We're going for the technical-college tenders: regional education authorities buying one machine for teaching and light workshop fetching. They want a low, self-driving base with a six-axis collaborative arm on top, 5 kg payload. Plan on 120 a year. It works among students, so it has to stop before it runs into anyone, hold its load if the power goes, stay upright with the arm stretched out, and have nothing on the arm that catches sleeves or bags. People should see at a glance which end is the front.

The buildings set the rest. No more than 1,000 mm long and 650 wide, able to turn round on the spot in a 1.2 m aisle with the arm folded, at least 0.8 m/s, and ramps up to 6 %. It picks from crates on the floor, so the arm's base sits no higher than 200 mm, with at least 700 mm from shoulder to wrist centre. Whole thing under 125 kg for the stair trolleys. Eight hours on a charge; reckon on 170 W average. The arm gets dust and coolant splashes, so IP54 there. Tools fit ISO 9409-1-50-4-M6. The docks already exist: two contacts side by side, 48 mm between centres, 73 mm above the floor.

The tenders score repair heavily. A college technician with hand tools must be able to change a battery or a circuit board, and put any arm on any base without realigning it. On our side: we're an ordinary machine builder with welding, sheet metal, printing, turning, milling and a paint line, and we can call on moulders, forges, foundries, extruders, stampers, spring makers, thermoformers, board assemblers and the usual drive and sensor suppliers.

**Design reasoning**

**What decides the size of things**

The worst arm pose is stretched level with 5 kg at the flange. The payload gives 5 × 9.81 × 0.918 = 45 N m about the shoulder. The arm's own weight adds about 55, so the shoulder holds about 100 N m. The second case is the base tipping under that moment. The third is the ramp: castors 292 mm ahead of and behind the drive wheels bridge a 6 % knee, so the wheels must follow 0.06 × 292 / 2 = 8.8 mm up or down.

**1. Drive wheels in the middle, arm above them**

Two driven wheels stand on the cross axis, with four swivel castors at the corners. The bumper corners sweep a radius of √(289² + 125²) + 160 = 475 mm, so the base turns in 0.95 m. With the wheels at one castor line, the far corners would sweep a 1.5 m circle and miss the aisle. The arm stands over the axle, so its weight stays central.

**2. Sprung wheels that lock for arm work**

Rigid wheels would hang in the air at a ramp's foot. Each wheel therefore sits on a swing arm that drops 9.9 mm and rises 10.2. A 2.5 mm wire spring, squeezed from 158 to 88 mm, gives about 126 N. Through the 162:80 lever that is 255 N at the wheel, and the unit's own weight brings it to about 300.

Springs alone let the arm tip the base. Sideways about the castors, with their trail turned inward, the righting moment is 1,108 N × 0.178 − 300 × 0.434 + 300 × 0.078 ≈ 90 N m, against 100. So a self-locking actuator clamps a blade on each swing arm between two linings: 2 × 0.35 × 1,000 N × 0.132 m = 92 N m about the pivot. The wheels become feet, and the base rights itself with about 275 N m sideways and 300 lengthwise. Outriggers would also do it, but they need clear floor beside the machine. The controller lets the arm unfold only with both locks shut, and the wheels drive only with both open.

**3. A heavy plate low down, a stiff table above**

The chassis is one 10 mm S235 plate, 846 × 518 mm, 18 mm off the floor. Its weight is where stability wants it. Four 30 mm steel posts carry a 15 mm steel arm plate, which puts the arm's base at 175 mm and leaves room below for batteries and electronics. Welded bridges lift the castors' seats to 100 mm, so that 75 mm castor wheels fit under a low deck.

**4. Three housings, two joints each**

Six separate joint housings would need six boards, six covers and more seams to seal. I pair the joints in three L-shaped housings, each with one board under a slanted cap. The upper link (380 mm) and forearm (420 mm) give 800 mm of reach.

Each joint is a cartridge: frameless motor, 101:1 strain wave gear with its own crossed roller bearing, spring-closed brake and two-ring encoder.

| Joints | Load, level | Rated / peak | Brake at output |
|---|---|---|---|
| J1, J2 | 100 N m (J2) | 85 / 200 | J1: 0.3 × 101 = 30; J2: 2.4 × 101 = 242 |
| J3, J4 | about 40 (J3) | 45 / 100 | 121 |
| J5, J6 | about 7 (J5) | 14 / 35 | 40 |

The middle gear size at the shoulder peaks at 107 N m. Holding 100 and accelerating with 25 more would exceed it, so the shoulder gets size 25. Even that is over its rating when stretched level, so the controller allows this pose only briefly.

J1 turns about the upright axis, so its brake holds little: 0.06 × 100 = 6 N m on a 6 % ramp. The tyres hold about 2 × 300 × 0.4 × 0.256 = 61 N m in yaw, and normal moves ask 25. A brake like J2's would twist the base on the floor when it stops the arm alone. J1's has weaker springs and slips at 30 N m, which leaves as much again for the gear's friction and the brake's own spread.

**5. The arm's harness down the middle**

An outside hose pack would catch sleeves. All the arm's motor shafts are hollow, and a steel tube from each output flange runs back through the drive. Tube bores are 15, 10 and 6 mm. The harness of seven 1.8 mm cores is 5.4 mm across, so it passes the shoulder and elbow; five 1.5 mm cores go on to the wrist. The cores are loose, because they must twist through ±360° at J1 and J4. The tool's short lead can't twist that far, so it passes a slip ring in J6. Vehicle cables run in lanes above the electronics. The shell's leads part at one plug. The pendant plugs in at the base's tail, in the row of buttons: on the arm's foot its connector would stand 30 mm beyond the rim.

**6. Seeing, touching, stopping**

A safety scanner in the sunken tail looks past the tail, so the base travels tail first. It goes nose first only to dock, at 0.15 m/s. Braking tail first lightens each wheel to about 250 N, so friction of 0.4 gives some 1.7 m/s². From 1 m/s that is 0.1 m of reaction plus 1 / (2 × 1.7) = 0.39 m. I estimate 0.73 m at a ramp's foot; the field reaches 1 m.

Each end has a rubber bumper on a steel rail, with 32 mm of foam in front of a switch strip. Docking needs 0.15 × 0.03 s + 0.15² / (2 × 2.5) = 9 mm after the strip trips. A dark face with two eyes marks the nose.

**7. Any arm on any base**

The foot takes eight M6 screws on a 152 mm circle. Two dowels stand in the arm plate 130 mm apart. One enters a reamed hole, the other a slot that points at it, so small spacing errors don't matter.

**How each family is made at 120 a year**

- *Housings, upper link, forearm:* A356 sand castings with cores; the volume doesn't carry a die-casting tool. They need draft, 2 mm of stock on machined faces and walls of 4 to 5 mm. Over the gears the shoulder and elbow keep 4.3 mm, or 3.7 under the groove round each barrel. The wrist's 2.3 mm is too thin to cast, so it is cast thick and milled inside and out in one set-up.
- *Foot, forearm hub, tool end, motor cases, wheels:* 6061, turned, then milled or drilled.
- *Shafts and output flanges:* 42CrMo4, turned; shaft seats ground.
- *Chassis, arm plate, rails, brackets, skirts:* laser-cut, bent where needed, with holes drilled or tapped afterwards.
- *Shell:* 3 mm ABS, vacuum-formed with 3° of draft, then trimmed.
- *Caps, lids, wheel arches, charging block:* printed and painted.
- *Bumpers and tyres:* moulded rubber; the bumper is vulcanised to its rail.
- *Bought:* motors, gears, brakes, encoders, bearings, seals, wheel gear motors, castors, lock actuators, batteries, controllers, scanner and switches.

**Assembly**

1. Build each drive as a cartridge, slide two into each housing and screw them fast.
2. Join foot, shoulder, upper link, elbow, forearm, wrist and tool end, threading the harness on the way.
3. Plug in the boards; fit caps and lids.
4. Weld the castor bridges to the chassis; fit castors, swing arms, locks, springs and wheels.
5. Fit electronics, batteries, tail, charging block, posts and arm plate.
6. Fit deck disc, arches, skirts, bumpers and shell.
7. Bolt on the arm. Lift the shell over it to connect the harness to the controllers below, refit the shell and calibrate.

**Service**

- A board comes out under its cap.
- The shell parts at one plug and lifts off over the upright arm. A battery then slides out sideways, once its strap and one skirt are off. The skirt's two screws go into the chassis' edge from the side; if they were reached from below, the base would have to be raised first.
- With the shell off and the arm's harness disconnected from the controllers below, eight screws release the arm.

**Check against the brief**

| Target | Verdict |
|---|---|
| 5 kg payload | Met with the load's centre at the flange; stretched level only briefly (100 N m against 85 rated) |
| Reach 700 mm | Met: 800 |
| Crates on the floor | Met: pointing down, the flange reaches the floor √(0.8² − 0.245²) = 0.76 m from the arm's axis; the base's side is at 0.28 |
| Arm base under 200 mm | Met: 175 |
| 1,000 × 650 mm | Met: 898 × 567 |
| Turn in 1.2 m | Met: 0.95, arm folded |
| 0.8 m/s | Met: 150 / 60 × π × 0.13 m = 1.02 |
| 6 % ramp | Met: 8.8 mm needed, 9.9 down and 10.2 up; 0.06 × 1,108 = 66 N of pull against 2 × 235 × 0.4 = 188 of grip at its foot |
| Under 125 kg | To be weighed: 113 by estimate, and 113 + 6 = 119 with the larger batteries, before further scanners and capacitors |
| 8 hours | Missed with aged batteries, to be tested with new ones: nominally 2 × 48 × 15 = 1,440 Wh against 1,360, which means new batteries drained almost fully |
| Upright, arm stretched | Met at rest with locks shut: 275 N m against 100. Not shown for a stop on J2's brake: that puts in 242, and the gear's friction and the brake's spread come on top. They have to be worked out, and J2's brake weakened if they exceed the 33 left |
| Holds load without power | Missed at first: before the brakes bite the stretched arm sinks, at worst about as in free fall: 0.5 × 9.81 × 0.3² = 0.44 m in the 0.3 s allowed for the slowest brake. The brakes' hold after that is to be tested; every brake exceeds its load |
| Stops before people | Tail first: to be tested, 0.73 m against a 1 m field. Docking or turning on the spot: missed at the nose, where the bumper stops it only on touch. Arm: missed, as nothing but the tail's scanner senses people before it touches them |
| IP54 arm | To be tested. Caps and lids have foam seals, but the 0.6 mm seams at the joints rely on whatever seal the bought gears bring: to be settled with their maker, or a seal added |
| Nothing to catch on the arm | Met along the links and at the foot; missed at the tool end, where the socket stands 35.5 + 7 − 37.5 = 5 mm out of the surface, and a tool's plug further |
| Front visible | Met for the nose, by its face; but the base travels tail first, so whether people judge its way rightly is to be tested |
| Tool flange, dock contacts | Flange met: four M6 on 50 mm, spigot 63, recess 31.5. Contacts met in spacing (2 × 24 = 48 mm) and height (73); they lie 449 − 418.5 = 30.5 mm behind the bumper's front, so the buyer must be asked how far the docks' own stand out |
| Repair and arm exchange | Met by layout for the arm's boards and the batteries. For one of the base's controllers, screws must be reached from below, so the 113 kg machine has to be raised: missed with hand tools alone. The arm exchange is to be tested |
| 120 a year | Processes suit it; not costed |

**What stays open**

The next steps have to deal with the first three points; the last is a question to the buyers:

- The battery has only 6 % in hand, so an aged one won't last the shift.
- While the base turns on the spot, the scanner doesn't see the nose; only the bumper guards it.
- J1's brake slips, so the arm swings on further. The 25 N m of normal moves slow the stretched arm's tool by 3 m/s²; with 30 it still travels 1 / (2 × 3.6) = 0.14 m from 1 m/s, once the brake has bitten. The arm's stopping distance in step 1 must include this.
- Screw heads hang about 14 mm off the floor. That clears a ramp's crest by 13.6 − 8.8 = 4.8 mm, but not a thick cable: do any lie across its ways?

**Next steps**

None of this is in the model that follows yet, and all of it holds up its release.

1. Scanners for the nose and both sides, which also stop the arm; their places and the arm's stopping distance have to be worked out. The base can then travel nose first.
2. Capacitors that feed the arm's motors and their controls until the brakes bite when the power goes; to be sized.
3. A smooth cover over the tool's socket and plug; its shape has to be worked out from the plug and from the room left when J5 folds.
4. The base's controllers screwed on from above; room for their feet has to be found, above all between post and spring at the wheel drivers.
5. Batteries of 20 Ah: 2 × 48 × 20 × 0.8 = 1,536 Wh when aged to 80 %. They add about 6 kg and need about a third more room, which has to be found.

design.py (build123d, millimetres) builds the pieces and their assembly, and ends with product, the parts list, where each made piece names the folder of its shop programs. Part 1 of 4:

FILE: design.py
"""Mobile manipulator: a low differential-drive vehicle that carries a six-axis collaborative arm of 5 kg payload."""

import math
from collections import defaultdict
from dataclasses import dataclass
from functools import cache

from build123d import *


UP = (Align.CENTER, Align.CENTER, Align.MIN)
DOWN = (Align.CENTER, Align.CENTER, Align.MAX)
QUADRANTS = [(-1, -1), (-1, 1), (1, -1), (1, 1)]

# Metric screws
PITCH = {2.5: 0.45, 3: 0.5, 4: 0.7, 5: 0.8, 6: 1, 8: 1.25, 10: 1.5}
CLEAR = {2.5: 2.9, 3: 3.4, 4: 4.5, 5: 5.5, 6: 6.6, 8: 9, 10: 11}
CAP_HEAD = {2.5: (4.5, 2), 3: (5.5, 2.5), 4: (7, 3), 5: (8.5, 4), 6: (10, 5), 8: (13, 6)}  # head, key
BUTTON_HEAD = {4: (7.6, 2.2, 2.5), 5: (9.5, 2.75, 3), 8: (14, 4.4, 5)}  # head, height, key
LOCK_NUT = {4: (7, 3.2, 5), 8: (13, 6.8, 9.2)}  # key, height of the hexagon and of the whole
SUNK_HEAD = {4: (8.96, 2.5), 5: (11.2, 3), 8: (17.92, 5)}  # head, key
SHOULDER_SCREW = {8: (6, 11, 13, 5.5, 4), 12: (10, 16, 18, 9, 6)}  # thread and its length, head and its height, key

# Fits: on the shaft, or on the bore where the shaft is bought or drawn stock
SLIP, PILOT, BOND, PRESS, TIGHT = 0.03, 0.08, 0.05, 0.02, 0.04  # TIGHT carries torque, on a ground seat
DOWEL_SLOT = (8, 6 + SLIP)  # of two dowels one stands in a reamed hole, and the other in a slot that points at it
SQUEEZE = 0.2  # of rubber in its bore
LEAD_IN = 0.5
SEAM = 0.6  # running gap between two links

# ---------------------------------------------------------------- sizes of the arm
SHOULDER_HEIGHT, UPPER_ARM, FOREARM, TOOL_LENGTH = 188, 380, 420, 118
POSE = (26.5, 46.5, 79.5, -7, 56, 0)  # of the six axes, from the arm stretched upright
RATIO = 101  # the flexspline is held and the circular spline drives
EIGHT_ANGLES = [22.5 + 45 * k for k in range(8)]
FLANGE_ANGLES = [45 + 90 * k for k in range(4)]
DOWEL_D, DOWEL_LENGTH = 3, 8
BRAKE_ANGLES, READER_ANGLES = (30, 150, 270), (90, 210, 330)
READER_FOOT, READER_T, ENCODER_H = 4.5, 1.5, 9
WAVE_GAP, BEARING_LIP = 0.5, 1
SPIGOT_H, BOSS_H, GEAR_RECESS, TEETH_SUNK = 1.2, 3, 2, 2.7  # the last two lie under the gear's output face
REBATE, FLANGE_CORD, ADAPTER_PLAY = {1: (1.5, 0.75), 1.5: (2, 1.15)}, 1, 0.05  # width and depth by an O-ring's cord: squeezed by a quarter, it fills three quarters
BOARD_T, BOARD_POST, BOARD_FLAT, BOARD_NOTCH = 1.6, 25, 5, 12  # flats beyond its screws pass the cap's bosses; the notch is the harness' way
BRIDGES = {"leg": (-16.5, 5.5, 0), "barrel": (16.5, 2.5, 180)}  # x, y and turn of each row of six transistors on the larger board
# The shoulder's bridges give their heat to the casting, through pads and a plate: about 3 K/W, or 13 K with J2 at its rating and 21 K with both axes
HEAT_LAND, HEAT_GAP, HEAT_T, HEAT_W, HEAT_SCREW, HEAT_BOSS, HEAT_SPOT = (14, 30), 3, 5, 13, (41.5, 9, 12), 12, 15  # the screw's x and z in the housing, and its length
HEAT_PADS = {"Thin heat pad": ((4, 29, 2.5), 0), "Thick heat pad": ((4.5, 21, 3.5), 4.5)}  # size, and how far out from a bridge's middle: on its transistors, and on the phases' copper


@dataclass(frozen=True)
class Drive:
    """One size of joint drive. z runs toward the output, from the face on which the gear is screwed down"""

    size: int
    gear_d: float  # strain wave gear, hat type, with its crossed roller bearing
    ring_h: float
    gear_h: float
    out_d: float
    teeth_d: float
    wave_h: float
    gear_pcd: float
    gear_n: int
    out_pcd: float
    out_n: int  # screws from a link into the gear
    dowel_angle: float
    screw: float
    gear_screw: float  # length
    flange_t: float
    motor_d: float  # frameless motor
    stack: float
    motor_h: float
    gap_d: float
    rotor_bore: float
    bearing: tuple  # bore, outside, width
    shaft_d: float
    shaft_bore: float
    tube_d: float
    tube_bearing: tuple  # in the motor shaft's rear end, beside the encoder
    seal: tuple  # outside, width
    case_d: float
    case_t: float
    brake_d: float
    brake_h: float
    small_pcd: float  # brake, encoder and board
    small: float
    lead: tuple  # radius and size of the way for the motor's three leads, and a lead's size
    board_d: float
    notch: float  # its depth

    adapter_t = 3
    stack_top = property(lambda d: -d.adapter_t - 1 - (d.motor_h - d.stack) / 2)
    floor = property(lambda d: -d.adapter_t - 2 - d.motor_h)
    back = property(lambda d: d.floor - d.bearing[2] - WAVE_GAP - BEARING_LIP)
    brake_end = property(lambda d: d.back - d.brake_h)
    reader_end = property(lambda d: d.brake_end - READER_FOOT - READER_T)
    rear = property(lambda d: d.brake_end - ENCODER_H)
    shaft_end = property(lambda d: d.brake_end - 4)
    face = property(lambda d: d.gear_h + d.flange_t)
    teeth_end = property(lambda d: d.gear_h - TEETH_SUNK)
    adapter_d = property(lambda d: d.motor_d + 3)
    adapter_cord = property(lambda d: 1.5 if d.motor_d > 60 else 1)
    flange_d = property(lambda d: d.out_d + 2)
    recess_d = property(lambda d: round(d.teeth_d + 3.5))
    pilot_d = property(lambda d: round(0.7 * d.gear_d))
    boss_d = property(lambda d: d.tube_d + 6)
    tube_bore = property(lambda d: d.tube_bearing[0] - 2)
    out_angles = property(lambda d: sorted(EIGHT_ANGLES + [90 * k for k in range(d.out_n - 8)]))
    seal_floor = property(lambda d: d.gear_h - SPIGOT_H + d.seal[1])
    gear_angles = property(lambda d: [(k + 0.5) * 360 / d.gear_n for k in range(d.gear_n)])


LARGE = Drive(25, gear_d=110, ring_h=22, gear_h=34, out_d=85, teeth_d=63.5, wave_h=10, gear_pcd=102, gear_n=12, out_pcd=77, out_n=12, dowel_angle=101.25, screw=4, gear_screw=35, flange_t=8,
              motor_d=85, stack=13, motor_h=24, gap_d=63, rotor_bore=51, bearing=(30, 42, 7), shaft_d=25, shaft_bore=20, tube_d=18, tube_bearing=(17, 23, 4), seal=(32, 4),
              case_d=91, case_t=5, brake_d=72, brake_h=14, small_pcd=54, small=3, lead=(37, 7, 2.2), board_d=68, notch=6)
MEDIUM = Drive(20, gear_d=90, ring_h=20.5, gear_h=29, out_d=70, teeth_d=50.8, wave_h=8, gear_pcd=84, gear_n=12, out_pcd=62, out_n=12, dowel_angle=101.25, screw=3, gear_screw=30, flange_t=7,
               motor_d=70, stack=10, motor_h=20, gap_d=51, rotor_bore=40, bearing=(25, 37, 7), shaft_d=20, shaft_bore=16, tube_d=14, tube_bearing=(12, 18, 4), seal=(26, 4),
               case_d=76, case_t=4, brake_d=62, brake_h=12, small_pcd=54, small=3, lead=(30.5, 6, 1.7), board_d=68, notch=6)
SMALL = Drive(14, gear_d=70, ring_h=16.5, gear_h=23.5, out_d=50, teeth_d=35.6, wave_h=6.5, gear_pcd=64, gear_n=8, out_pcd=44, out_n=8, dowel_angle=90, screw=3, gear_screw=25, flange_t=6,
              motor_d=50, stack=8, motor_h=16, gap_d=35, rotor_bore=26, bearing=(17, 26, 5), shaft_d=15, shaft_bore=11, tube_d=10, tube_bearing=(8, 12, 3.5), seal=(21, 3),
              case_d=55, case_t=3.5, brake_d=46, brake_h=11, small_pcd=39, small=2.5, lead=(20.5, 4, 1.1), board_d=54, notch=4)


@dataclass(frozen=True)
class Module:
    """A housing for two drives whose axes cross at its origin: the barrel points along y, the leg along z, and the cap closes the barrel's back."""

    drive: Drive
    r: float
    barrel: float  # to the seam
    leg: float
    barrel_out: float  # to the output flange's face
    leg_out: float
    cap_end: float
    cap_flat: float
    cap_y: float  # where the slanted face crosses the barrel's axis
    cap_slant: float
    cap_circle: float  # radius
    blend: float
    wall: float
    milled_skirts: bool = False  # too thin to be left as cast, they are cast 6.5 thick and milled inside and out in one set-up

    barrel_seat = property(lambda m: m.barrel_out - m.drive.face - m.drive.case_t)
    leg_seat = property(lambda m: m.leg_out - m.drive.face - m.drive.case_t)
    seat_ring = property(lambda m: 3 * m.drive.screw + 3)


SHOULDER = Module(LARGE, r=59.5, barrel=83, leg=135, barrel_out=97, leg_out=151, cap_end=80, cap_flat=45, cap_y=-33, cap_slant=30, cap_circle=48.5, blend=24, wall=5)
ELBOW = Module(MEDIUM, r=49.5, barrel=83, leg=108, barrel_out=95, leg_out=133, cap_end=65, cap_flat=39.5, cap_y=-25, cap_slant=33, cap_circle=41, blend=20, wall=4.5)
WRIST = Module(SMALL, r=37.5, barrel=72, leg=79, barrel_out=81, leg_out=104, cap_end=50, cap_flat=32, cap_y=-15, cap_slant=35, cap_circle=30.5, blend=16, wall=4, milled_skirts=True)
BAND, CAP_WALL, CAP_EDGE, CAP_GRIP, CAP_SCREW, GASKET_T, CAP_GAP = 9, 2.5, 4, 9, 16, 1.5, 1  # the foam under caps and lids is squeezed by a third
CAP_ANGLES, BAND_GROOVE, CAP_DRAIN = (90, 210, 330), (3, 0.6), 3.5  # the groove that sets off the band at the two larger barrels' seams; the hole on top of the wrist's cap
STOCK, DRAFT, SKIRT_RUN_OUT = 2, 2, 4  # on machined faces of castings; degrees; how far past the drive's seat a skirt's outside is milled

# Keyed, latching connectors: length, width, height of the socket and of the mated pair, and the rating of a contact
CONNECTORS = {"Micro-Fit 8": (15.7, 9.4, 9.9, 17.6, "8.5 A"), "Micro-Fit 6": (12.7, 9.4, 9.9, 17.6, "8.5 A"), "Nano-Fit 6": (8.5, 8.9, 9.6, 16, "6.5 A"), "Nano-Fit 3": (8.5, 6.4, 9.6, 16, "6.5 A"),
              "GH 7": (12, 4.3, 4.1, 7.3, "1 A"), "GH 6": (10.8, 4.3, 4.1, 7.3, "1 A"), "GH 2": (5.8, 4.3, 4.1, 7.3, "1 A")}
SOCKET_WALL, LATCH = 0.5, (3, 0.6, 0.6)  # the latch's width, thickness and barb
# One board drives both axes of a housing, and all its sockets face the cap: kind, x, y and turn
LARGE_SOCKETS = {"bus in": ("Micro-Fit 8", -11.5, -19.5, 90), "bus out": ("Micro-Fit 8", 10, -20, 180),
                 "barrel motor": ("Micro-Fit 6", 26, 4, 270), "barrel brake": ("GH 2", 19, 19, 270), "barrel encoder": ("GH 6", 5.5, 19, 0),
                 "leg motor": ("Micro-Fit 6", -26, 4, 90), "leg brake": ("GH 2", -19, 18.5, 90), "leg encoder": ("GH 6", -8, 23, 90)}
SMALL_SOCKETS = {"bus in": ("Nano-Fit 6", -16.5, 9, 270), "tool": ("GH 7", -7, 16.5, 90),
                 "barrel motor": ("Nano-Fit 3", 20.5, 1.5, 270), "barrel brake": ("GH 2", 10, 7.5, 270), "barrel encoder": ("GH 6", 9.5, -4.5, 270),
                 "leg motor": ("Nano-Fit 3", -20.5, -1.5, 90), "leg brake": ("GH 2", -10.5, -1.5, 180), "leg encoder": ("GH 6", -8, -13.5, 270)}
SOCKETS = {LARGE: LARGE_SOCKETS, MEDIUM: LARGE_SOCKETS, SMALL: SMALL_SOCKETS}
SLIP_RING, SLIP_RING_STUB, STAY_W, STAY_T, STAY_H = (5.9, 13), (3, 3.5), 6, 2, 6  # in the last axis' tube, and the stay that holds its stub

# Upper link: x across, y from the seam outward, z along it
LINK_WAIST = 10  # degrees at which its hollow sides leave the shoulder's hub
LINK_INNER, LINK_EDGE = 10, 8
LINK_WALL, LINK_WEB = 5, 6
LINK_CROWN = [(67, -72), (72, 170), (53, 442)]  # y, z of its outer face
LID_SEAT = {LARGE: 66, MEDIUM: 53, SMALL: 33}  # from the seam
LID_H = {LARGE: 17, MEDIUM: 17, SMALL: 6}
LID_ANGLES, LID_GRIP, LID_SCREW = (60, 180, 300), 3, 8

# Forearm: z, middle in y, half widths in x and y
HUB_END, HUB_SPIGOT, HUB_SPIGOT_D = 142, 16, 85  # where it is spigoted on its hub
FOREARM_ROWS = [(160, 0, 48.5, 48.5), (172, 0.5, 47.5, 47.5), (200, 7, 42, 42), (240, 28, 36, 33), (280, 55, 33, 27), (320, 76, 32, 21), (360, 86, 32, 16), (390, 89, 32, 13.5), (420, 89, 32, 13)]
FOREARM_WALL, FOREARM_ANGLES = 4, [60 * k for k in range(6)]
HARNESS_WAY = (20, 7.5, 20.5)  # into the wrist's hub: width, height, and its middle from the seam

# Tool flange to ISO 9409-1-50-4-M6
TOOL_PILOT, TOOL_RECESS, TOOL_PCD, TOOL_SCREW, TOOL_DOWEL, TOOL_DEPTH, TOOL_THREAD, TOOL_DOWEL_DEPTH = 63, 31.5, 50, 6, 6, 6, 8, 9
TOOL_SOCKET, TOOL_SOCKET_HEAD, TOOL_SOCKET_AT = (8, 0.5, 5), (10, 7), (35.5, 103.5)  # in the rim: thread, pitch and length; its head; radius and z of its seat
TOOL_WAY, TOOL_WELL = (8, 5.5, 26), 10  # groove for its lead: width, depth and length, and the room behind the socket

# Foot
FOOT_D, FOOT_RIM, FOOT_NECK, FOOT_PCD, FOOT_POCKET, FOOT_WEB, FOOT_ROOM = 174, 9, 44, 152, 12, 6, 100
FOOT_ANGLES, FOOT_DOWELS, FOOT_DOWEL_DEPTH = EIGHT_ANGLES, [(0, -65), (0, 65)], 10  # web

# ---------------------------------------------------------------- sizes of the vehicle: the nose points to -x
DECK, SHELL_L, SHELL_W, SHELL_R, SHELL_RIM, SHELL_WALL, SHELL_DRAFT, SHELL_EDGE = 175, 848, 546, 160, 43, 3, 3, 16
FLAT_X, FLAT_Y, SLOPE, CROWN_DROP, SHELL_CREASE = 194, 172, 13.5, 22, 30
PANEL_L, PANEL_W, PANEL_R, PANEL_DEPTH, PANEL_EDGE = 176, 344, 64, 5, 7  # the sunken field on each slope
SWEEP = [(-175, SHELL_RIM), (-72, 66), (54, 107), (114, 112), (162, 108), (211, 92), (311, SHELL_RIM)]  # x, z of the shell's edge along each side; a flat skirt fills its hollow
NOTCH_W, NOTCH_Z, NOTCH_R = 200, 102, 12
DISC_D, DECK_SCREW, DECK_WASHER = 278, (117, 120), 24
EYE_AT, EYE_Y, EYE_L, EYE_W = 76, 80, 73, 14
GUIDE_W, GUIDE_FROM, WINDOW_T, WINDOW_INSET, WINDOW_GLUE = 9, 62, 5, 2.5, 0.12
SCANNER_X, SCANNER_D, SCANNER_SEAT, SCANNER_TOP = 336, 76, 108, 162
SCANNER_FOOT, SCANNER_FLANGE, SCANNER_HOLES = 82, (80, 8), 66  # its body under the shell
DECK_STOP = (155, 133)  # stop button on the deck, behind the arm's shoulder
SHELL_PLUG, SHELL_PLUG_AT = (24, 44, 14), (165, 82)  # all of the shell's leads part here
LAMP_DROP, LAMP_H, LAMP_OUT, LAMP_ARC, LED_ANGLE = 15, 22, 8, (12, 62), 48  # under the slope; degrees round the corner
LAMP_TIP, LAMP_FADE = 3, (-5, 40)  # its ends run down to the shell: how far they still stand out, and their lean from its wall

PLATE_Z, PLATE_T, PLATE_R = 18, 10, 147
FLOOR = PLATE_Z + PLATE_T
CORNER, BUMPER_CORNER = (276, 112), (289, 125)  # centres of the chassis' and the bumpers' corners
BUMPER_R, BUMPER_Z, BUMPER_END, BUMPER_EDGE = 160, 24, 312, 7
BUMPER_WALL, BUMPER_ROOF, SWITCH_STRIP, BUMPER_FOAM = 4, 2, (5, 8), 8
# The bumper's steel rail lies well back under the shell: along the travel the foam is 32 deep, and 27 at the corners' ends
RAIL_CORNER, RAIL_R, RAIL_T, RAIL_EAR, RAIL_ANGLES, RAIL_LEAD = (257, 127), 141, 10, 7, (1, 32), (109, 5)  # the last: y and size of the lead's hole
SKIRT_T, SKIRT_Y, SKIRT_TOP = 2, 261, 118
SKIRT_SCREWS, SKIRT_SCREW_Z = (110, 212), PLATE_Z + PLATE_T / 2  # from the side into the chassis' edge, so that the vehicle needn't be raised for a battery

WHEEL_D, WHEEL_W, WHEEL_Y, RIM_D, WHEEL_WEB, HUB_D, HUB_PCD = 130, 38, 275, 106, 13, 36, 26
AXLE_Z = WHEEL_D / 2
ARCH_R, ARCH_T, ARCH_Z, ARCH_W, ARCH_SCREW, ARCH_RELIEF = 73, 4, 70, 32, (84, 251), (69, 14.5)
# Each wheel trails a low pivot, so that pulling presses it down. It drops 10, and rises 10 to a rubber stop: foot and crest of a 6 % ramp ask 8.8
ARM_Y, ARM_T, ARM_BOSS, PIVOT_X, PIVOT_Z, PIVOT_D, SPRING_X, TAIL_END, TAIL_T, DROOP, BUMP = 212, 20, 26, 80, 40, 12, -82, -99, 12, 7, 7.5
ARM_STOCK, PIVOT_SHOULDER, BUSH_FLANGE, END_FLOAT = 25, 40, 1, 0.2  # the arm is faced on both sides from thicker plate, so that the float is kept
GEARBOX_D, MOTOR_D, MOTOR_END, GEARBOX_SLOT = 59, 52, 144, 52  # the gearbox dips into a slot of the chassis
GEARBOX_PILOT, GEARBOX_PCD, AXLE_D, AXLE_LENGTH, KEY, KEYWAY, HUB_THREAD = 40, 52, 14, 35, (5, 20), 9.3, 9.5
BLOCK, BLOCK_HOLES, BLOCK_SLOT_DEPTH = (40, 50, 25), (28, 32), 11  # pivot block, and its four screws with two dowels between them
# Each wheel presses on the floor with 300 N: with 235 at a ramp's foot, and 365 on its crest. The castors keep the rest of the weight.
SPRING_WIRE, SPRING_D, SPRING_FITTED, SPRING_FREE, SPRING_COILS = 2.5, 25, 88, 158, 19
ROD_D, ROD_NECK, ROD_HEAD, BUMP_STOP = 18, 8, (27, 8), (17, 8)
ROD_THREAD, ROD_RELIEF, ROD_COLLAR = 10, (7.8, 2.5), (11.5, 1)  # spring and stop push the rod sideways, so its foot is as stout as its neck
BUMP_SEAT = 5  # the rubber stop slips over the rod's thread and onto a step of the same size, so long
# While the arm works, a blade on each swing arm is clamped between two linings. The wheels then stand as rigid feet, and their springs no longer help the vehicle over.
# At a friction of 0.35 the clamp holds 92 N m about the pivot: 1150 N at the wheel, either way from the spring's force
LOCK_AT, LOCK_FORCE, LOCK_STROKE, LOCK_SCREW, LOCK_WASHER, LINING = (-21, 125), 1000, 1.5, (8, 25), 4, (28, 4)  # x and z of its axis; the screw's shoulder
BLADE_T, BLADE_HOLES, BLADE_EDGE = 1.5, (78, 14), 7
STAND_T, STAND_LEG, STAND_ARCH, STAND_HEAD, STAND_THREAD = 10, 14, (36, 73), 26, 10  # its arch over the gearbox: radius and z
ACTUATOR_D, ACTUATOR_L, ACTUATOR_PCD, ACTUATOR_TURN, ACTUATOR_ROD = 45, 95, 36, 25, (12, 28)

CASTOR_AT, CASTOR_H, CASTOR_D, CASTOR_TRAIL, CASTOR_HOLES, CASTOR_WELL = (292, 198), 100, 75, 20, (61.5, 51.5), 122  # as far out as they can swivel inside the skirts
BRIDGE_T, BRIDGE_SPAN, BRIDGE_W, BRIDGE_LEG, BRIDGE_TAPER, BRIDGE_BEND = 5, 130, 78, 54, (42, 54), 6  # the legs are cut back to clear the shell
POST_AT, POST_D, POST_THREAD, TOP_PLATE, TOP_T, DISC_T = (72, 120), 30, 15, (270, 276), 15, 3
BATTERY, BATTERY_X, STRAP_W, STRAP_T, STRAP_FOOT, STRAP_EAR = (118, 340, 108), 160, 40, 2, 24, (30, 14)
FAN_AT, FAN_D, FAN_HOLES = [(-66, -62), (-66, 62)], 60, 50
TAIL_X, TAIL_W, TAIL_SHELF, TAIL_FOOT, TAIL_SHEET, TAIL_SCREWS = 397, 204, 288, 375, 3, [(383, -59), (383, 59)]
BUTTON_DEPTH, DECK_STOP_DEPTH = 32, 20  # behind the panel
BUTTONS, BUTTON_Z, BUTTON_HOLE = {"Stop button": -80, "Release button": -48, "Pendant socket": -16, "Axis selector": 16, "Main switch": 48, "Control breaker": 80}, 66, 22.3  # holes to IEC 60947-5-1
NOSE_X, NOSE_T, NOSE_BAR, NOSE_SCREWS = -416, 24.5, (170, 12, 5, 91), [(-389, -70), (-389, 70)]  # bar: width, height, depth, z
NOSE_HEEL = (11, 22)  # the block stands behind the bumper's rail on a heel so deep and high
STRIP, STRIP_Y, STRIP_Z, STRIP_SUNK = (42, 14, 5), 24, 73, 2.5
SLEEVE_D, SLEEVE_COLLAR, LUG = 8, (11, 2.5), (8, 0.8, 16)  # between each strip and its lead's lug: the lug's width, thickness and reach

# Bought electrics, screwed on from below: middle, size. They leave the batteries a way out toward -y
UNITS = {"Arm controller": ([(-305, 0)], (140, 170, 70)), "Vehicle computer": ([(275, 0)], (96, 160, 50)),
         "Wheel driver": ([(-73, -172), (-73, 172)], (40, 64, 90)), "Converter": ([(163, 228)], (110, 40, 65)), "Safety controller": ([(-163, 228)], (110, 45, 95)),
         "Contactor": ([(66, -68), (66, 68)], (44, 56, 58)), "Fuse box": ([(66, 0)], (36, 64, 34)), "Braking resistor": ([(-66, 0)], (30, 62, 20))}


# ---------------------------------------------------------------- helpers
def polar(diameter, angles):
    return [(diameter / 2 * math.cos(math.radians(a)), diameter / 2 * math.sin(math.radians(a))) for a in angles]


def tan(degrees):
    return math.tan(math.radians(degrees))


def broken(points):
    """A turned outline of (diameter, z) corners; a third number breaks that corner with a chamfer."""
    out = []
    for k, p in enumerate(points):
        here = Vector(p[0] / 2, p[1])
        if len(p) == 2:
            out.append((p[0], p[1]))
            continue
        for q in (points[k - 1], points[(k + 1) % len(points)]):
            cut = here + (Vector(q[0] / 2, q[1]) - here).normalized() * p[2]
            out.append((round(2 * cut.X, 4), round(cut.Y, 4)))
    return out


def section(points, plane=Plane.XZ):
    """The half section of a turned piece, for revolve."""
    with BuildSketch(plane, mode=Mode.PRIVATE) as sketch:
        Polygon(*[(d / 2, z) for d, z in broken(points)], align=None)
    return sketch.sketch


def turned(points, plane=Plane.XZ, axis=Axis.Z):
    with BuildPart(mode=Mode.PRIVATE) as part:
        revolve(section(points, plane), axis)
    return part.part


def ring(outside, inside, low, high):
    return turned([(inside, low), (outside, low), (outside, high), (inside, high)])


def tap_depths(size, length):
    """Depth of the thread and of the drilled hole for a screw that goes in by length."""
    return length + 1.5 * PITCH[size], length + 3.5 * PITCH[size]


def blind_thread(size, length):
    """A tapped hole from z = 0 downward, with the drill's run-out."""
    thread, drilled = tap_depths(size, length)
    core = round(size - PITCH[size], 2 if size < 3 else 1)
    return turned([(0, 0), (size, 0), (size, -thread), (core, -thread), (core, -drilled), (0, -drilled - 0.3 * core)])


def blind_dowel_hole(size, depth):
    """From z = 0 downward; the reamer stops short of the floor."""
    return turned([(0, 0), (size, 0), (size, 0.5 - depth), (size - 0.2, 0.5 - depth), (size - 0.2, -depth), (0, -depth)])


def dowel_slot(depth):
    """From z = 0 downward, and long in x."""
    with BuildPart(mode=Mode.PRIVATE) as part:
        with BuildSketch():
            SlotOverall(*DOWEL_SLOT)
        extrude(amount=-depth)
    return part.part


def female(size, start, end):
    return {"male": False, "d": size, "pitch": PITCH[size], "from": list(start), "to": list(end)}


# ---------------------------------------------------------------- two-joint housings and their caps
BARREL_END = Plane((0, 0, 0), x_dir=(1, 0, 0), z_dir=(0, 1, 0))  # its y points away from the leg


def cap_plane(m, out=0):
    """The slanted face; its z points into the cap."""
    slant = math.radians(m.cap_slant)
    return Plane((0, m.cap_y, 0), x_dir=(1, 0, 0), z_dir=(0, -math.cos(slant), -math.sin(slant))).offset(out)


def cap_seats(m):
    """Where each cap screw's spot face lies, looking into the cap, with x pointing outward."""
    return [Plane((x, round(m.cap_y + (y + m.drive.small) * tan(m.cap_slant) + 1), -y), x_dir=(x, 0, -y), z_dir=(0, -1, 0)) for x, y in polar(2 * m.cap_circle, CAP_ANGLES)]


def board_face(m):
    """y of the board's side that carries the sockets, in the housing."""
    return m.barrel_out - m.drive.face + m.drive.reader_end - BOARD_POST - BOARD_T


def heat_seats(m):
    """The spot faces that the heat plate is screwed to, looking into the cap, with x pointing outward."""
    x, z, _ = HEAT_SCREW
    return [Plane((side * x, board_face(m) + BOARD_T + HEAT_GAP + HEAT_T, z), x_dir=(side, 0, 0), z_dir=(0, -1, 0)) for side in (-1, 1) if m is SHOULDER]


@cache
def bullet(m, wall=0, length=None):
    """The barrel with the cap's rounded end, or the room inside it."""
    r, end, length = m.r - 1 - wall, wall - m.cap_end, length or m.barrel - BAND
    with BuildPart() as part:
        with BuildSketch() as sketch:
            with BuildLine():
                Polyline((m.cap_flat - wall, end), (0, end), (0, length), (r, length), (r, 0))
                TangentArc((r, 0), (m.cap_flat - wall, end), tangent=(0, -1))
            make_face()
            fillet(sketch.vertices().group_by(Axis.Y)[0].sort_by(Axis.X)[-1], max(CAP_EDGE - wall, 1))
        revolve(axis=Axis.Y)
    return part.part


def band_start(m, seam, seat):
    return min(seat - SKIRT_RUN_OUT * m.milled_skirts, seam - BAND)


def band(m, seam, seat):
    """The full diameter over a gear, from its seat to the seam, with the machining stock, which is coned for draft."""
    return [(2 * m.r, band_start(m, seam, seat)), (2 * m.r, seam + STOCK), (0, seam + STOCK + m.r * tan(DRAFT))]


@cache
def housing_outside(m):
    leg_r, bend_r = m.r - 2, m.r - 3.5
    with BuildPart() as part:
        add(bullet(m))
        revolve(section([(0, m.barrel_seat - 21), (2 * m.r - 3, m.barrel_seat - 21), *band(m, m.barrel, m.barrel_seat)], Plane.XY), Axis.Y)
        revolve(section([(0, 0), (2 * leg_r, 0), (2 * leg_r, m.leg_seat - 14), *band(m, m.leg, m.leg_seat)]), Axis.Z)
        with BuildSketch(Plane.XY.offset(bend_r + m.blend)):  # the blend in the inner corner
            Circle(bend_r)
        revolve(axis=Axis((0, bend_r + m.blend, bend_r + m.blend), (1, 0, 0)), revolution_arc=90)
        if not m.milled_skirts:
            (wide, deep), middle = BAND_GROOVE, m.barrel - BAND
            revolve(section([(2 * (m.r + deep), middle - wide), (2 * (m.r - deep), middle), (2 * (m.r + deep), middle + wide)], Plane.XY), Axis.Y, mode=Mode.SUBTRACT)
    return part.part


def cored_end(m, seam, seat, room, start):
    """The cored steps of one output end: the ring that the drive is screwed to, the skirt over its gear, and the core's print."""
    d, slope = m.drive, 1.5
    bore, skirt, reach = d.case_d - 2 * STOCK, d.gear_d - 2 * STOCK, seam + 30
    return [(0, start), (2 * room, start), (2 * room, seat - m.seat_ring - 5.5), (bore, seat - m.seat_ring), (bore, seat + STOCK), (skirt, seat + STOCK + slope), (skirt, reach), (0, reach + skirt / 2 * tan(DRAFT))]


@cache
def housing_room(m):
    d, room = m.drive, m.r - 1 - m.wall
    with BuildPart() as part:
        revolve(section(cored_end(m, m.leg, m.leg_seat, room - 1, 0)), Axis.Z)
        revolve(section([(d.case_d - 10, m.barrel_seat - m.seat_ring - 0.5), (2 * m.r - 4, m.barrel_seat - m.seat_ring - 0.5), (2 * m.r - 4, m.barrel), (d.case_d - 10, m.barrel)], Plane.XY), Axis.Y, mode=Mode.SUBTRACT)
        add(bullet(m, m.wall, 10))
        revolve(section(cored_end(m, m.barrel, m.barrel_seat, room, 10), Plane.XY), Axis.Y)
        with Locations(*cap_seats(m)):  # bosses for the cap's screws
            add(turned([(0, 9), (3 * d.small + 1, 9), (3 * d.small + 1, -11), (4, -15), (0, -15)]), mode=Mode.SUBTRACT)
        for seat in heat_seats(m):
            with BuildSketch(seat.offset(STOCK)):
                SlotCenterPoint((HEAT_BOSS, 0), (0, 0), HEAT_BOSS)
            extrude(amount=-HEAT_SPOT - STOCK, mode=Mode.SUBTRACT)
    return part.part


def housing_threads(m):
    """Mouth, size and screwed-in length of each tapped hole."""
    d, inward = m.drive, m.drive.gear_screw - m.drive.ring_h - m.drive.case_t
    ends = (BARREL_END.offset(m.barrel_seat), Plane.XY.offset(m.leg_seat))
    gears = [(end.location * Pos(p), d.screw, inward) for end in ends for p in polar(d.gear_pcd, d.gear_angles)]
    return gears + [(p.location, d.small, CAP_SCREW - CAP_GRIP) for p in cap_seats(m)] + [(p.location, 4, HEAT_SCREW[2] - HEAT_T) for p in heat_seats(m)]


@cache
def make_housing(m):
    d = m.drive
    with BuildPart() as part:
        add(housing_outside(m))
        add(housing_room(m), mode=Mode.SUBTRACT)
        split(bisect_by=cap_plane(m), keep=Keep.BOTTOM)
        for plane, axis, seam, seat in ((Plane.XY, Axis.Y, m.barrel, m.barrel_seat), (Plane.XZ, Axis.Z, m.leg, m.leg_seat)):
            low, mouth = seat - m.seat_ring - 6, d.gear_d + 0.4
            revolve(section([(0, low), (d.case_d, low), (d.case_d, seat), (mouth, seat), (mouth, seam, LEAD_IN), (2 * m.r + 4, seam), (2 * m.r + 4, seam + 9), (0, seam + 9)], plane), axis, mode=Mode.SUBTRACT)
        with Locations(*cap_seats(m)):
            Cylinder(d.small, 12, align=UP, mode=Mode.SUBTRACT)
        for seat in heat_seats(m):
            with Locations(seat):
                Cylinder(HEAT_SPOT / 2, m.r, align=UP, mode=Mode.SUBTRACT)
        for mouth, size, length in housing_threads(m):
            add(mouth * blind_thread(size, length), mode=Mode.SUBTRACT)
    return part.part


@cache
def make_cap(m):
    size, fall = m.drive.small, m.r - 1 - m.cap_flat
    pocket, sweep = CAP_HEAD[size][0] + 0.9, (fall**2 + m.cap_end**2) / (2 * fall)
    opens = math.sqrt(sweep**2 - (sweep - (m.r - 1) + m.cap_circle + pocket / 2 + 1.5) ** 2)  # from here on a screw's pocket is open to the side
    with BuildPart() as skin:
        add(bullet(m) - bullet(m, CAP_WALL, m.barrel))
        split(bisect_by=cap_plane(m, CAP_GAP), keep=Keep.TOP)
        fillet(skin.faces().filter_by(cap_plane(m))[0].edges(), 0.6)
    with BuildPart() as part:
        with Locations(*cap_seats(m)):
            Cylinder(pocket / 2 + 1.5, 2 * m.cap_end, align=UP)
            with Locations((-2, 0)):
                Box(m.r, pocket + 5, 2 * m.cap_end, align=(Align.MIN, Align.CENTER, Align.MIN))
        add(bullet(m, 1.3), mode=Mode.INTERSECT)
        split(bisect_by=cap_plane(m, CAP_GAP), keep=Keep.TOP)
        add(skin.part)
        for seat in cap_seats(m):
            with Locations(seat):
                Cylinder(size - 0.15, CAP_GRIP, align=UP)  # stands in the spot face
                Cylinder(CLEAR[size] / 2, 2 * CAP_GRIP, align=UP, mode=Mode.SUBTRACT)
            with Locations(seat.offset(CAP_GRIP)):
                Cylinder(pocket / 2, 2 * m.cap_end, align=UP, mode=Mode.SUBTRACT)
            with Locations(seat.offset(max(CAP_GRIP, opens + seat.origin.Y))):
                Box(m.r, pocket + 1.4, 2 * m.cap_end, align=(Align.MIN, Align.CENTER, Align.MIN), mode=Mode.SUBTRACT)
        with Locations(BARREL_END.offset(-m.cap_end)):  # the badge's field
            Cylinder(m.cap_flat - 10, 0.8, align=UP, mode=Mode.SUBTRACT)
        if m is WRIST:
            with Locations((0, 0, -m.cap_circle)):  # drains the deepest pocket
                Cylinder(CAP_DRAIN / 2, m.r, align=DOWN, mode=Mode.SUBTRACT)
    return part.part


@cache
def gasket_outline(m):
    slanted = cap_plane(m)
    outer, inner = (slanted.to_local_coords((body & Face(slanted * Wire.make_circle(3 * m.r))).faces()[0]) for body in (bullet(m, 0.4), bullet(m, m.wall - 0.5, m.barrel)))
    spigots = [slanted.to_local_coords(cap_plane(m, CAP_GAP / 2).intersect(Axis(seat.origin, seat.z_dir))) - (0, 0, CAP_GAP / 2) for seat in cap_seats(m)]
    with BuildSketch(mode=Mode.PRIVATE) as sketch:
        add(outer)
        add(inner, mode=Mode.SUBTRACT)
        with Locations(*[Pos(p.X, p.Y) * Rot(0, 0, math.degrees(math.atan2(p.Y, p.X))) * Pos(6, 0) for p in spigots]):  # it passes on the inside of each screw
            SlotCenterToCenter(12, 2 * m.drive.small + 6.4)
            SlotCenterToCenter(12, 2 * m.drive.small + 1.6, mode=Mode.SUBTRACT)
        add(outer, mode=Mode.INTERSECT)
    return sketch.sketch


@cache
def make_gasket(m):
    """Lies on the slanted face, from z = 0"""
    with BuildPart() as part:
        extrude(gasket_outline(m), GASKET_T, dir=(0, 0, 1))
    return part.part


HEAT_HOLES = [(side * HEAT_SCREW[0], -HEAT_SCREW[1]) for side in (-1, 1)]


def heat_plate_outline():
    """In the board's x and y: a land over each bridge, and a bar that passes between capacitors, standoffs and motor leads."""
    lands = [(x, y) for x, y, _ in BRIDGES.values()]
    with BuildSketch(mode=Mode.PRIVATE) as sketch:
        for (x, y), hole in zip(lands, HEAT_HOLES):
            with Locations((x, y)):
                RectangleRounded(*HEAT_LAND, 2)
            SlotCenterPoint((Vector(x, 3) + Vector(hole)) / 2, hole, HEAT_W)
        with Locations((0, 7)):
            Rectangle(2 * lands[1][0], HEAT_T + 1)
        with Locations(*polar(LARGE.small_pcd, READER_ANGLES)):
            Circle(4.5, mode=Mode.SUBTRACT)
    return sketch.sketch


def make_heat_plate():
    """Its ends are screwed down on heat paste"""
    with BuildPart() as part:
        extrude(heat_plate_outline(), HEAT_T)
        with Locations(*HEAT_HOLES):
            Hole(CLEAR[4] / 2)
    return part.part


def make_heat_pad(size):
    with BuildPart() as part:
        Box(*size, align=DOWN)
    return part.part


# ---------------------------------------------------------------- links
def hub_sizes(m):
    """A link's hub on the barrel of module m: the web's two faces from the seam, and the opening, screw circle and size of its lid."""
    web, opening = m.barrel_out - m.barrel, m.drive.out_pcd + 2 * m.drive.screw + 1
    return web, web + LINK_WEB, opening, opening + 9, opening + 16


def hub_cuts(m):
    """What is machined from a hub, with z from the seam outward."""
    d, (web, back, opening, circle, lid) = m.drive, hub_sizes(m)
    seat = LID_SEAT[d]
    with BuildPart(mode=Mode.PRIVATE) as part:
        revolve(section([(0, -9), (2 * m.r + 6, -9), (2 * m.r + 6, SEAM), (d.flange_d, SEAM, LEAD_IN), (d.flange_d, web), (d.boss_d + 1, web), (d.boss_d + 1, back, LEAD_IN), (opening, back),
                         (opening, seat), (lid + 1, seat), (lid + 1, seat + 20), (0, seat + 20)]), Axis.Z)
        with Locations(Plane.XY.offset(web)):
            with Locations(*polar(d.out_pcd, d.out_angles)):
                Cylinder(CLEAR[d.screw] / 2, LINK_WEB, align=UP)
            with Locations(*polar(d.out_pcd, [d.dowel_angle])):
                Cylinder(DOWEL_D / 2, LINK_WEB, align=UP)
        with Locations(*[(x, y, seat) for x, y in polar(circle, LID_ANGLES)]):
            add(blind_thread(d.small, LID_SCREW - LID_GRIP))
    return part.part


def hub_fill(m):
    """The metal that a hub keeps from the core: round the gear's flange, the web, and the lid's bosses."""
    d, (web, back, opening, circle, lid) = m.drive, hub_sizes(m)
    with BuildPart(mode=Mode.PRIVATE) as part:
        revolve(section([(0, -5), (2 * m.r - 5, -5), (2 * m.r - 5, back + STOCK + 1), (0, back + STOCK)]), Axis.Z)
        revolve(section([(opening - 2 * STOCK, LID_SEAT[d] + 12), (opening - 2 * STOCK, LID_SEAT[d] - 10), (2 * m.r - 5, LID_SEAT[d] - 12), (2 * m.r - 5, LID_SEAT[d] + 12)]), Axis.Z)
    return part.part


def hub_prints(m):
    """The core's prints through a hub's two faces."""
    d, (web, back, opening, circle, lid) = m.drive, hub_sizes(m)
    mouth, hole, low, high = d.flange_d - 2 * STOCK, d.boss_d + 1, -22, LID_SEAT[d] + 30
    return turned([(0, low - 1), (mouth - 2, low), (mouth, web - STOCK - 1), (hole, web - STOCK), (hole, back + STOCK + 3), (opening - 2 * STOCK - 1, back + STOCK + 4),
                   (opening - 2 * STOCK - 1, LID_SEAT[d] - 6), (opening - 2 * STOCK - 3, high), (0, high + 1)])


LINK_HUBS = [(SHOULDER, BARREL_END.location), (ELBOW, Pos(0, 0, UPPER_ARM) * BARREL_END.location)]


@cache
def link_body(wall=0):
    """The flat, waisted body of the upper link, or the room in it; its sides lean in from the parting."""
    big, small, lean = SHOULDER.r + 1 - wall, ELBOW.r + 1 - wall, math.radians(LINK_WAIST)
    sweep = (UPPER_ARM**2 + big**2 - small**2 - 2 * UPPER_ARM * big * math.sin(lean)) / (2 * (UPPER_ARM * math.sin(lean) + small - big))
    centre, elbow = Vector(math.cos(lean), math.sin(lean)) * (big + sweep), Vector(0, UPPER_ARM)
    low, high = centre.normalized() * big, elbow + (centre - elbow).normalized() * small
    with BuildPart() as part:
        with BuildSketch(Plane((0, 0, 0), x_dir=(-1, 0, 0), z_dir=(0, 1, 0))):
            with BuildLine():
                mirror(RadiusArc(low, high, sweep), Plane.YZ)
                ThreePointArc(low, (0, -big), (-low.X, low.Y))
                ThreePointArc(high, (0, UPPER_ARM + small), (-high.X, high.Y))
            make_face()
        extrude(amount=LINK_CROWN[1][0] + 5, taper=1.2)
        with BuildSketch(Plane.YZ):
            with BuildLine():
                crown = ThreePointArc(*[(y - wall, z) for y, z in LINK_CROWN])
                Polyline(crown @ 0, (LINK_INNER + wall, LINK_CROWN[0][1]), (LINK_INNER + wall, LINK_CROWN[2][1]), crown @ 1)
            make_face()
        extrude(amount=big + 9, both=True, mode=Mode.INTERSECT)
        fillet([e for e in part.edges() if e.bounding_box().size.Y < 25], LINK_EDGE - min(wall, 4))
    return part.part


@cache
def link_outside():
    with BuildPart() as part:
        add(link_body())
        for m, at in LINK_HUBS:
            add(at * turned([(0, SEAM - STOCK), (2 * m.r - 0.8, SEAM - STOCK), (2 * m.r, LINK_INNER + LINK_EDGE), (0, LINK_INNER + LINK_EDGE)]))
    return part.part


@cache
def link_room():
    with BuildPart() as part:
        add(link_body(LINK_WALL))
        for m, at in LINK_HUBS:
            add(at * hub_fill(m), mode=Mode.SUBTRACT)
            add(at * hub_prints(m))
    return part.part


@cache
def make_upper_link():
    with BuildPart() as part:
        add(link_outside())
        add(link_room(), mode=Mode.SUBTRACT)
        for m, at in LINK_HUBS:
            add(at * hub_cuts(m), mode=Mode.SUBTRACT)
    return part.part


FOREARM_HUB = Pos(0, WRIST.barrel, FOREARM) * BARREL_END.location


def forearm_loft(wall=0):
    sections = []
    for k, (z, y, across, deep) in enumerate(FOREARM_ROWS):
        before, after = FOREARM_ROWS[max(k - 1, 0)], FOREARM_ROWS[min(k + 1, len(FOREARM_ROWS) - 1)]
        lean = math.hypot(1, (after[1] - before[1]) / (after[0] - before[0]))
        sections.append(Pos(0, y, z) * Wire([Edge.make_ellipse(across - wall + 0.01, min(deep - wall * lean, across - wall))]))
    return Solid.make_loft(sections)


@cache
def forearm_outside():
    start, _, r, _ = FOREARM_ROWS[0]
    seat, lid = LID_SEAT[SMALL], hub_sizes(WRIST)[4]
    with BuildPart() as part:
        add(forearm_loft())
        revolve(section([(0, HUB_END - STOCK), (2 * r + 1, HUB_END - STOCK), (2 * r + 1, start + 1), (2 * r - 3, start + 4), (0, start + 4)]), Axis.Z)
        add(FOREARM_HUB * turned([(0, SEAM - STOCK), (2 * WRIST.r, SEAM - STOCK), (2 * WRIST.r, seat - 3), (lid, seat + STOCK), (0, seat + STOCK)]))
    return part.part


@cache
def forearm_room():
    start, _, r, _ = FOREARM_ROWS[0]
    bore = HUB_SPIGOT_D - 2 * STOCK
    with BuildPart() as part:
        add(forearm_loft(FOREARM_WALL))
        add(FOREARM_HUB * hub_fill(WRIST), mode=Mode.SUBTRACT)
        add(FOREARM_HUB * hub_prints(WRIST))
        with BuildSketch(Plane(FOREARM_HUB * Pos(0, 15, HARNESS_WAY[2]) * Rot(-90, 0, 0))):  # for the harness, under the lid's seat
            SlotOverall(*HARNESS_WAY[:2])
        extrude(amount=28)
        revolve(section([(0, HUB_END - 36), (bore, HUB_END - 34), (bore, start + 6), (0, start + 6)]), Axis.Z)
    return part.part


def forearm_screws():
    """The heads of the radial screws that hold the forearm on its hub"""
    return [Rot(0, 0, a) * Pos(FOREARM_ROWS[0][2] + 0.2, 0, HUB_END + HUB_SPIGOT / 2) * Rot(0, 90, 0) for a in FOREARM_ANGLES]


@cache
def make_forearm():
    with BuildPart() as part:
        add(forearm_outside())
        add(forearm_room(), mode=Mode.SUBTRACT)
        add(FOREARM_HUB * hub_cuts(WRIST), mode=Mode.SUBTRACT)
        top = FOREARM_ROWS[0][0] + 1
        revolve(section([(0, HUB_END - 9), (110, HUB_END - 9), (110, HUB_END), (HUB_SPIGOT_D, HUB_END, LEAD_IN), (HUB_SPIGOT_D, top), (0, top)]), Axis.Z, mode=Mode.SUBTRACT)
        with Locations(*forearm_screws()):
            add(countersink(4, 9), mode=Mode.SUBTRACT)
    return part.part


def countersink(size, depth):
    """A clearance hole from z = 0 downward, for a countersunk head that is flush at z = 0."""
    head = SUNK_HEAD[size][0]
    return turned([(0, 1), (head + 2, 1), (CLEAR[size], (CLEAR[size] - head) / 2), (CLEAR[size], -depth), (0, -depth)])


@cache
def make_lid(m):
    """Closes a link's hub; it stands on z = 0."""
    d, (_, _, opening, circle, size) = m.drive, hub_sizes(m)
    high = LID_H[d]
    with BuildPart() as part:
        revolve(section([(opening - 2, CAP_GAP), (opening + 3.4, CAP_GAP), (opening + 3.4, 0), (size, 0), (size, high / 2), (size - high, high), (0, high), (0, high - CAP_WALL), (opening - 4, high - CAP_WALL)]), Axis.Z)
        with Locations(Plane.XY.offset(LID_GRIP)):
            for angle in LID_ANGLES:
                with Locations(Rot(0, 0, angle) * Pos(circle / 2, 0)):
                    Hole(CLEAR[d.small] / 2)
                    Cylinder(d.small + 0.2, high, align=UP, mode=Mode.SUBTRACT)
                    Box(9, 2 * d.small + 0.4, high, align=(Align.MIN, Align.CENTER, Align.MIN), mode=Mode.SUBTRACT)
    return part.part


def lid_seal_outline(m):
    opening = hub_sizes(m)[2]
    with BuildSketch(mode=Mode.PRIVATE) as sketch:
        Circle(opening / 2 + 1.5)
        Circle(opening / 2 - 1.5, mode=Mode.SUBTRACT)
    return sketch.sketch


def make_lid_seal(m):
    """Lies in the lid's rebate"""
    with BuildPart() as part:
        extrude(lid_seal_outline(m), GASKET_T)
    return part.part


FOOT_H = SHOULDER_HEIGHT - SHOULDER.leg - SEAM
FOOT_SEAT = SHOULDER_HEIGHT - SHOULDER.leg_out
FOOT = [(FOOT_ROOM, 0, LEAD_IN), (FOOT_D, 0, LEAD_IN), (FOOT_D, FOOT_RIM), (2 * SHOULDER.r + 10, FOOT_NECK), (2 * SHOULDER.r + 2, FOOT_H), (LARGE.flange_d, FOOT_H, LEAD_IN),
        (LARGE.flange_d, FOOT_SEAT), (LARGE.boss_d + 2, FOOT_SEAT), (LARGE.boss_d + 2, FOOT_SEAT - FOOT_WEB, LEAD_IN), (FOOT_ROOM, FOOT_SEAT - FOOT_WEB)]
FOOT_GEAR_DOWEL = (*polar(LARGE.out_pcd, [180 - LARGE.dowel_angle])[0], FOOT_SEAT)  # the drive stands on its head


def make_foot():
    with BuildPart() as part:
        revolve(section(FOOT), Axis.Z)
        with Locations(*[Rot(0, 0, angle) * Pos(FOOT_PCD / 2, 0, FOOT_RIM) for angle in FOOT_ANGLES]):  # the bolts' pockets are open to the rim
            Cylinder(FOOT_POCKET / 2, FOOT_H, align=UP, mode=Mode.SUBTRACT)
            Box(FOOT_D - FOOT_PCD, FOOT_POCKET, FOOT_H, align=(Align.MIN, Align.CENTER, Align.MIN), mode=Mode.SUBTRACT)
            Hole(CLEAR[6] / 2)
        with Locations(*[(x, y, FOOT_SEAT) for x, y in polar(LARGE.out_pcd, LARGE.out_angles)]):
            Cylinder(CLEAR[4] / 2, FOOT_WEB, align=DOWN, mode=Mode.SUBTRACT)
        with Locations(FOOT_GEAR_DOWEL):
            Cylinder(DOWEL_D / 2, FOOT_WEB, align=DOWN, mode=Mode.SUBTRACT)
        with Locations(Pos(FOOT_DOWELS[0]) * Rot(180, 0, 0)):
            add(blind_dowel_hole(6, FOOT_DOWEL_DEPTH), mode=Mode.SUBTRACT)
        with Locations(Pos(FOOT_DOWELS[1]) * Rot(180, 0, 90)):
            add(dowel_slot(FOOT_DOWEL_DEPTH), mode=Mode.SUBTRACT)
    return part.part


def over_gear(m):
    """The inside of a cup that covers the gear in a module's leg, from the web to the mouth."""
    d = m.drive
    heads = m.leg_out - d.face + d.ring_h + d.screw + 1
    return [(d.flange_d, m.leg_out), (d.flange_d, heads, LEAD_IN), (d.gear_d + 1, heads), (d.gear_d + 1, m.leg + SEAM)]


HUB_BORE = MEDIUM.out_pcd + 8
FOREARM_HUB_SECTION = [(2 * ELBOW.r, ELBOW.leg + SEAM, LEAD_IN), (2 * ELBOW.r, HUB_END, LEAD_IN), (HUB_SPIGOT_D - PILOT, HUB_END), (HUB_SPIGOT_D - PILOT, HUB_END + HUB_SPIGOT, LEAD_IN),
                       (HUB_BORE, HUB_END + HUB_SPIGOT, LEAD_IN), (HUB_BORE, ELBOW.leg_out + LINK_WEB), (MEDIUM.boss_d + 2, ELBOW.leg_out + LINK_WEB, LEAD_IN), (MEDIUM.boss_d + 2, ELBOW.leg_out), *over_gear(ELBOW)]

def make_forearm_hub():
    with BuildPart() as part:
        revolve(section(FOREARM_HUB_SECTION), Axis.Z)
        with Locations(Plane.XY.offset(ELBOW.leg_out)):
            with Locations(*polar(MEDIUM.out_pcd, MEDIUM.out_angles)):
                Cylinder(CLEAR[3] / 2, LINK_WEB, align=UP, mode=Mode.SUBTRACT)
            with Locations(*polar(MEDIUM.out_pcd, [MEDIUM.dowel_angle])):
                Cylinder(DOWEL_D / 2, LINK_WEB, align=UP, mode=Mode.SUBTRACT)
        with Locations(*forearm_screws()):
            Cylinder(2, 15, align=DOWN, mode=Mode.SUBTRACT)
    return part.part


TOOL_SHOULDER, TOOL_ROOM = TOOL_LENGTH - TOOL_DEPTH, WRIST.leg_out + TOOL_WAY[1]
TOOL_END = [(2 * WRIST.r, WRIST.leg + SEAM, 0.3), (2 * WRIST.r, TOOL_SHOULDER, 2), (TOOL_PILOT - 0.02, TOOL_SHOULDER), (TOOL_PILOT - 0.02, TOOL_LENGTH, LEAD_IN), (TOOL_RECESS, TOOL_LENGTH, LEAD_IN),
            (TOOL_RECESS, TOOL_SHOULDER), (0, TOOL_SHOULDER), (0, TOOL_ROOM), (SMALL.boss_d + 2, TOOL_ROOM), (SMALL.boss_d + 2, WRIST.leg_out), *over_gear(WRIST)]
TOOL_SOCKET_SEAT = Pos(-TOOL_SOCKET_AT[0], 0, TOOL_SOCKET_AT[1]) * Rot(0, -90, 0)
TOOL_SOCKET_HOLE = TOOL_SOCKET_AT[0] - TOOL_WAY[2]


def make_tool_end():
    with BuildPart() as part:
        revolve(section(TOOL_END), Axis.Z)
        with Locations(Plane.XY.offset(TOOL_LENGTH)):
            with Locations(*polar(SMALL.out_pcd, SMALL.out_angles)):
                CounterBoreHole(CLEAR[3] / 2, 3, TOOL_LENGTH - WRIST.leg_out - LINK_WEB, TOOL_LENGTH - WRIST.leg_out)
            with Locations(*polar(TOOL_PCD, FLANGE_ANGLES)):
                add(blind_thread(TOOL_SCREW, TOOL_THREAD), mode=Mode.SUBTRACT)
            with Locations(*polar(TOOL_PCD, [0])):
                add(blind_dowel_hole(TOOL_DOWEL, TOOL_DOWEL_DEPTH), mode=Mode.SUBTRACT)
            with Locations(*polar(SMALL.out_pcd, [SMALL.dowel_angle])):
                Hole(DOWEL_D / 2, TOOL_LENGTH - WRIST.leg_out)
        wide, _, reach = TOOL_WAY
        with BuildSketch(Plane.XY.offset(TOOL_ROOM)):  # the lead's groove runs out through the recess' wall
            SlotCenterPoint((-reach / 2, 0), (0, 0), wide)
            with Locations((-reach, 0)):
                Circle(TOOL_WELL / 2)
        extrude(amount=WRIST.leg - TOOL_ROOM, mode=Mode.SUBTRACT)
        with Locations(TOOL_SOCKET_SEAT):
            Cylinder(TOOL_SOCKET_HEAD[0] / 2 + 0.5, 5, align=UP, mode=Mode.SUBTRACT)
            Cylinder(TOOL_SOCKET[0] / 2, TOOL_SOCKET_HOLE, align=DOWN, mode=Mode.SUBTRACT)
    return part.part


# ---------------------------------------------------------------- the vehicle's covers
def slope_plane(end, depth=0):
    """The nose (end -1) or the tail (end 1): x runs down the slope from the deck's edge."""
    angle = math.radians(SLOPE)
    return Plane((end * FLAT_X, 0, DECK), x_dir=(end * math.cos(angle), 0, -math.sin(angle)), z_dir=(end * math.sin(angle), 0, math.cos(angle))).offset(-depth)


def panel(grow=0):
    """The outline of the sunken field, on its slope."""
    with BuildSketch(mode=Mode.PRIVATE) as sketch:
        with Locations((2 + PANEL_L / 2, 0)):
            Rectangle(PANEL_L + 2 * grow, PANEL_W + 2 * grow)
        fillet(sketch.vertices().group_by(Axis.X)[-1], PANEL_R + grow)
        fillet(sketch.vertices().group_by(Axis.X)[0], max(4 + grow, 1))
    return sketch.sketch


@cache
def shell_body(wall=0, low=SHELL_RIM):
    """The shell's outside, or with wall the tool that it is formed over."""
    grow = (SHELL_RIM - low) * tan(SHELL_DRAFT) - wall
    top, side, end = DECK - wall, SHELL_W / 2 + 10, SHELL_L / 2 + 10
    with BuildPart() as part:
        with BuildSketch(Plane.XY.offset(low)):
            RectangleRounded(SHELL_L + 2 * grow, SHELL_W + 2 * grow, SHELL_R + grow)
        extrude(amount=DECK - low + 5, taper=SHELL_DRAFT)
        with BuildSketch(Plane.YZ):  # the deck rolls off to both sides
            with BuildLine():
                Polyline((0, top), (0, low - 1), (side, low - 1))
                Line((0, top), (FLAT_Y - 20, top))
                crown = TangentArc((FLAT_Y - 20, top), (side, top - CROWN_DROP - 6 - wall / 10), tangent=(1, 0))
                Line(crown @ 1, (side, low - 1))
            make_face()
            mirror(about=Plane.YZ)
        extrude(amount=end, both=True, mode=Mode.INTERSECT)
        for way in (-1, 1):
            split(bisect_by=slope_plane(way, wall), keep=Keep.BOTTOM)
        fillet([e for e in part.edges() if e.bounding_box().max.Z > top - 1 and FLAT_X - 5 < abs((e @ 0.5).X)], SHELL_CREASE - wall)
        walls = part.faces().filter_by(lambda f: abs(f.normal_at().Z) < 0.2)
        fillet([e for e in walls.edges() if e.bounding_box().min.Z > low + 20], SHELL_EDGE - wall)
        for way in (-1, 1):
            floor = slope_plane(way, PANEL_DEPTH + wall)
            loft([floor * panel(0.6 * wall - 1), floor.offset(PANEL_DEPTH + 2) * panel(0.6 * wall + 3)], ruled=True, mode=Mode.SUBTRACT)
            sides = part.faces(Select.LAST).filter_by(lambda f: 0.3 < f.normal_at().dot(floor.z_dir) < 0.7)
            fillet([e for e in sides.edges() if min(floor.to_local_coords(v).Z for v in (e @ 0, e @ 1)) > 1], PANEL_EDGE - wall)
    return part.part


def shell_edge():
    """What is trimmed from the shell's sides, seen along y."""
    with BuildSketch(Plane.XZ, mode=Mode.PRIVATE) as sketch:
        with BuildLine():
            edge = Spline(*SWEEP)
            Polyline(edge @ 0, (SWEEP[0][0], 0), (SWEEP[-1][0], 0), edge @ 1)
        make_face()
        with Locations((0, ARCH_Z)):
            Circle(ARCH_R + ARCH_T + 1)
    return sketch.sketch


EYE_WINDOW = (EYE_W + 16, 2 * EYE_Y + EYE_L + 8)


@cache
def make_shell():
    with BuildPart() as part:
        add(shell_body())
        add(shell_body(SHELL_WALL, SHELL_RIM - 5), mode=Mode.SUBTRACT)
        extrude(shell_edge(), SHELL_W, both=True, mode=Mode.SUBTRACT)
        with BuildSketch(Plane.YZ):  # for the charging block in the nose and the buttons in the tail
            RectangleRounded(NOTCH_W, 2 * NOTCH_Z, NOTCH_R)
        extrude(amount=SHELL_L, both=True, mode=Mode.SUBTRACT)
        with BuildSketch(Plane.XY.offset(DECK + 1)):
            Circle(DISC_D / 2 + 1)
            with GridLocations(2 * DECK_SCREW[0], 2 * DECK_SCREW[1], 2, 2):
                Circle(4)
            with Locations((SCANNER_X, 0)):
                Circle(SCANNER_D / 2 + 1.5)
            with Locations(DECK_STOP):
                Circle(BUTTON_HOLE / 2)
            with Locations((slope_plane(-1, PANEL_DEPTH).from_local_coords((EYE_AT, 0)).X, 0)):
                RectangleRounded(*EYE_WINDOW, 6)
        extrude(amount=SCANNER_SEAT - DECK, mode=Mode.SUBTRACT)
        with Locations(*[lamp_seat(x, y) for x, y in QUADRANTS]):
            Cylinder(4, 16, mode=Mode.SUBTRACT)
    return part.part


def light_guide_outline(grow=0):
    with BuildSketch(mode=Mode.PRIVATE) as sketch:
        add(panel(4 * grow - WINDOW_INSET))
        add(panel(-WINDOW_INSET - GUIDE_W - grow), mode=Mode.SUBTRACT)
        split(bisect_by=Plane.YZ.offset(GUIDE_FROM - grow))
    return sketch.sketch


def make_light_guide():
    with BuildPart() as part:
        extrude(light_guide_outline(), WINDOW_T)
    return part.part


def make_face_window():
    with BuildPart() as part:
        with BuildSketch():
            add(panel(-WINDOW_INSET))
            add(light_guide_outline(0.2), mode=Mode.SUBTRACT)
            with Locations((EYE_AT, -EYE_Y), (EYE_AT, EYE_Y)):
                Rectangle(EYE_W + 0.2, EYE_L + 0.2, mode=Mode.SUBTRACT)
        extrude(amount=WINDOW_T)
    return part.part


def make_eye():
    with BuildPart() as part:
        Box(EYE_W, EYE_L, WINDOW_T, align=UP)
    return part.part


SHELL_CORNER = Vector(SHELL_L / 2 - SHELL_R, SHELL_W / 2 - SHELL_R)


def corner_radius(z):
    return SHELL_R - (z - SHELL_RIM) * tan(SHELL_DRAFT)


def lamp_seat(x=1, y=1, angle=LED_ANGLE):
    """The LED of a corner lamp on the shell's wall, looking outward."""
    way = Vector(*polar(2, [angle])[0])
    z = DECK - (SHELL_CORNER.X + (SHELL_R - 3) * way.X - FLAT_X) * tan(SLOPE) - LAMP_DROP - LAMP_H / 2
    at = SHELL_CORNER + way * corner_radius(z)
    return Plane((x * at.X, y * at.Y, z), z_dir=(x * way.X, y * way.Y, 0))


LAMP_BASE = slope_plane(1, LAMP_DROP + LAMP_H)
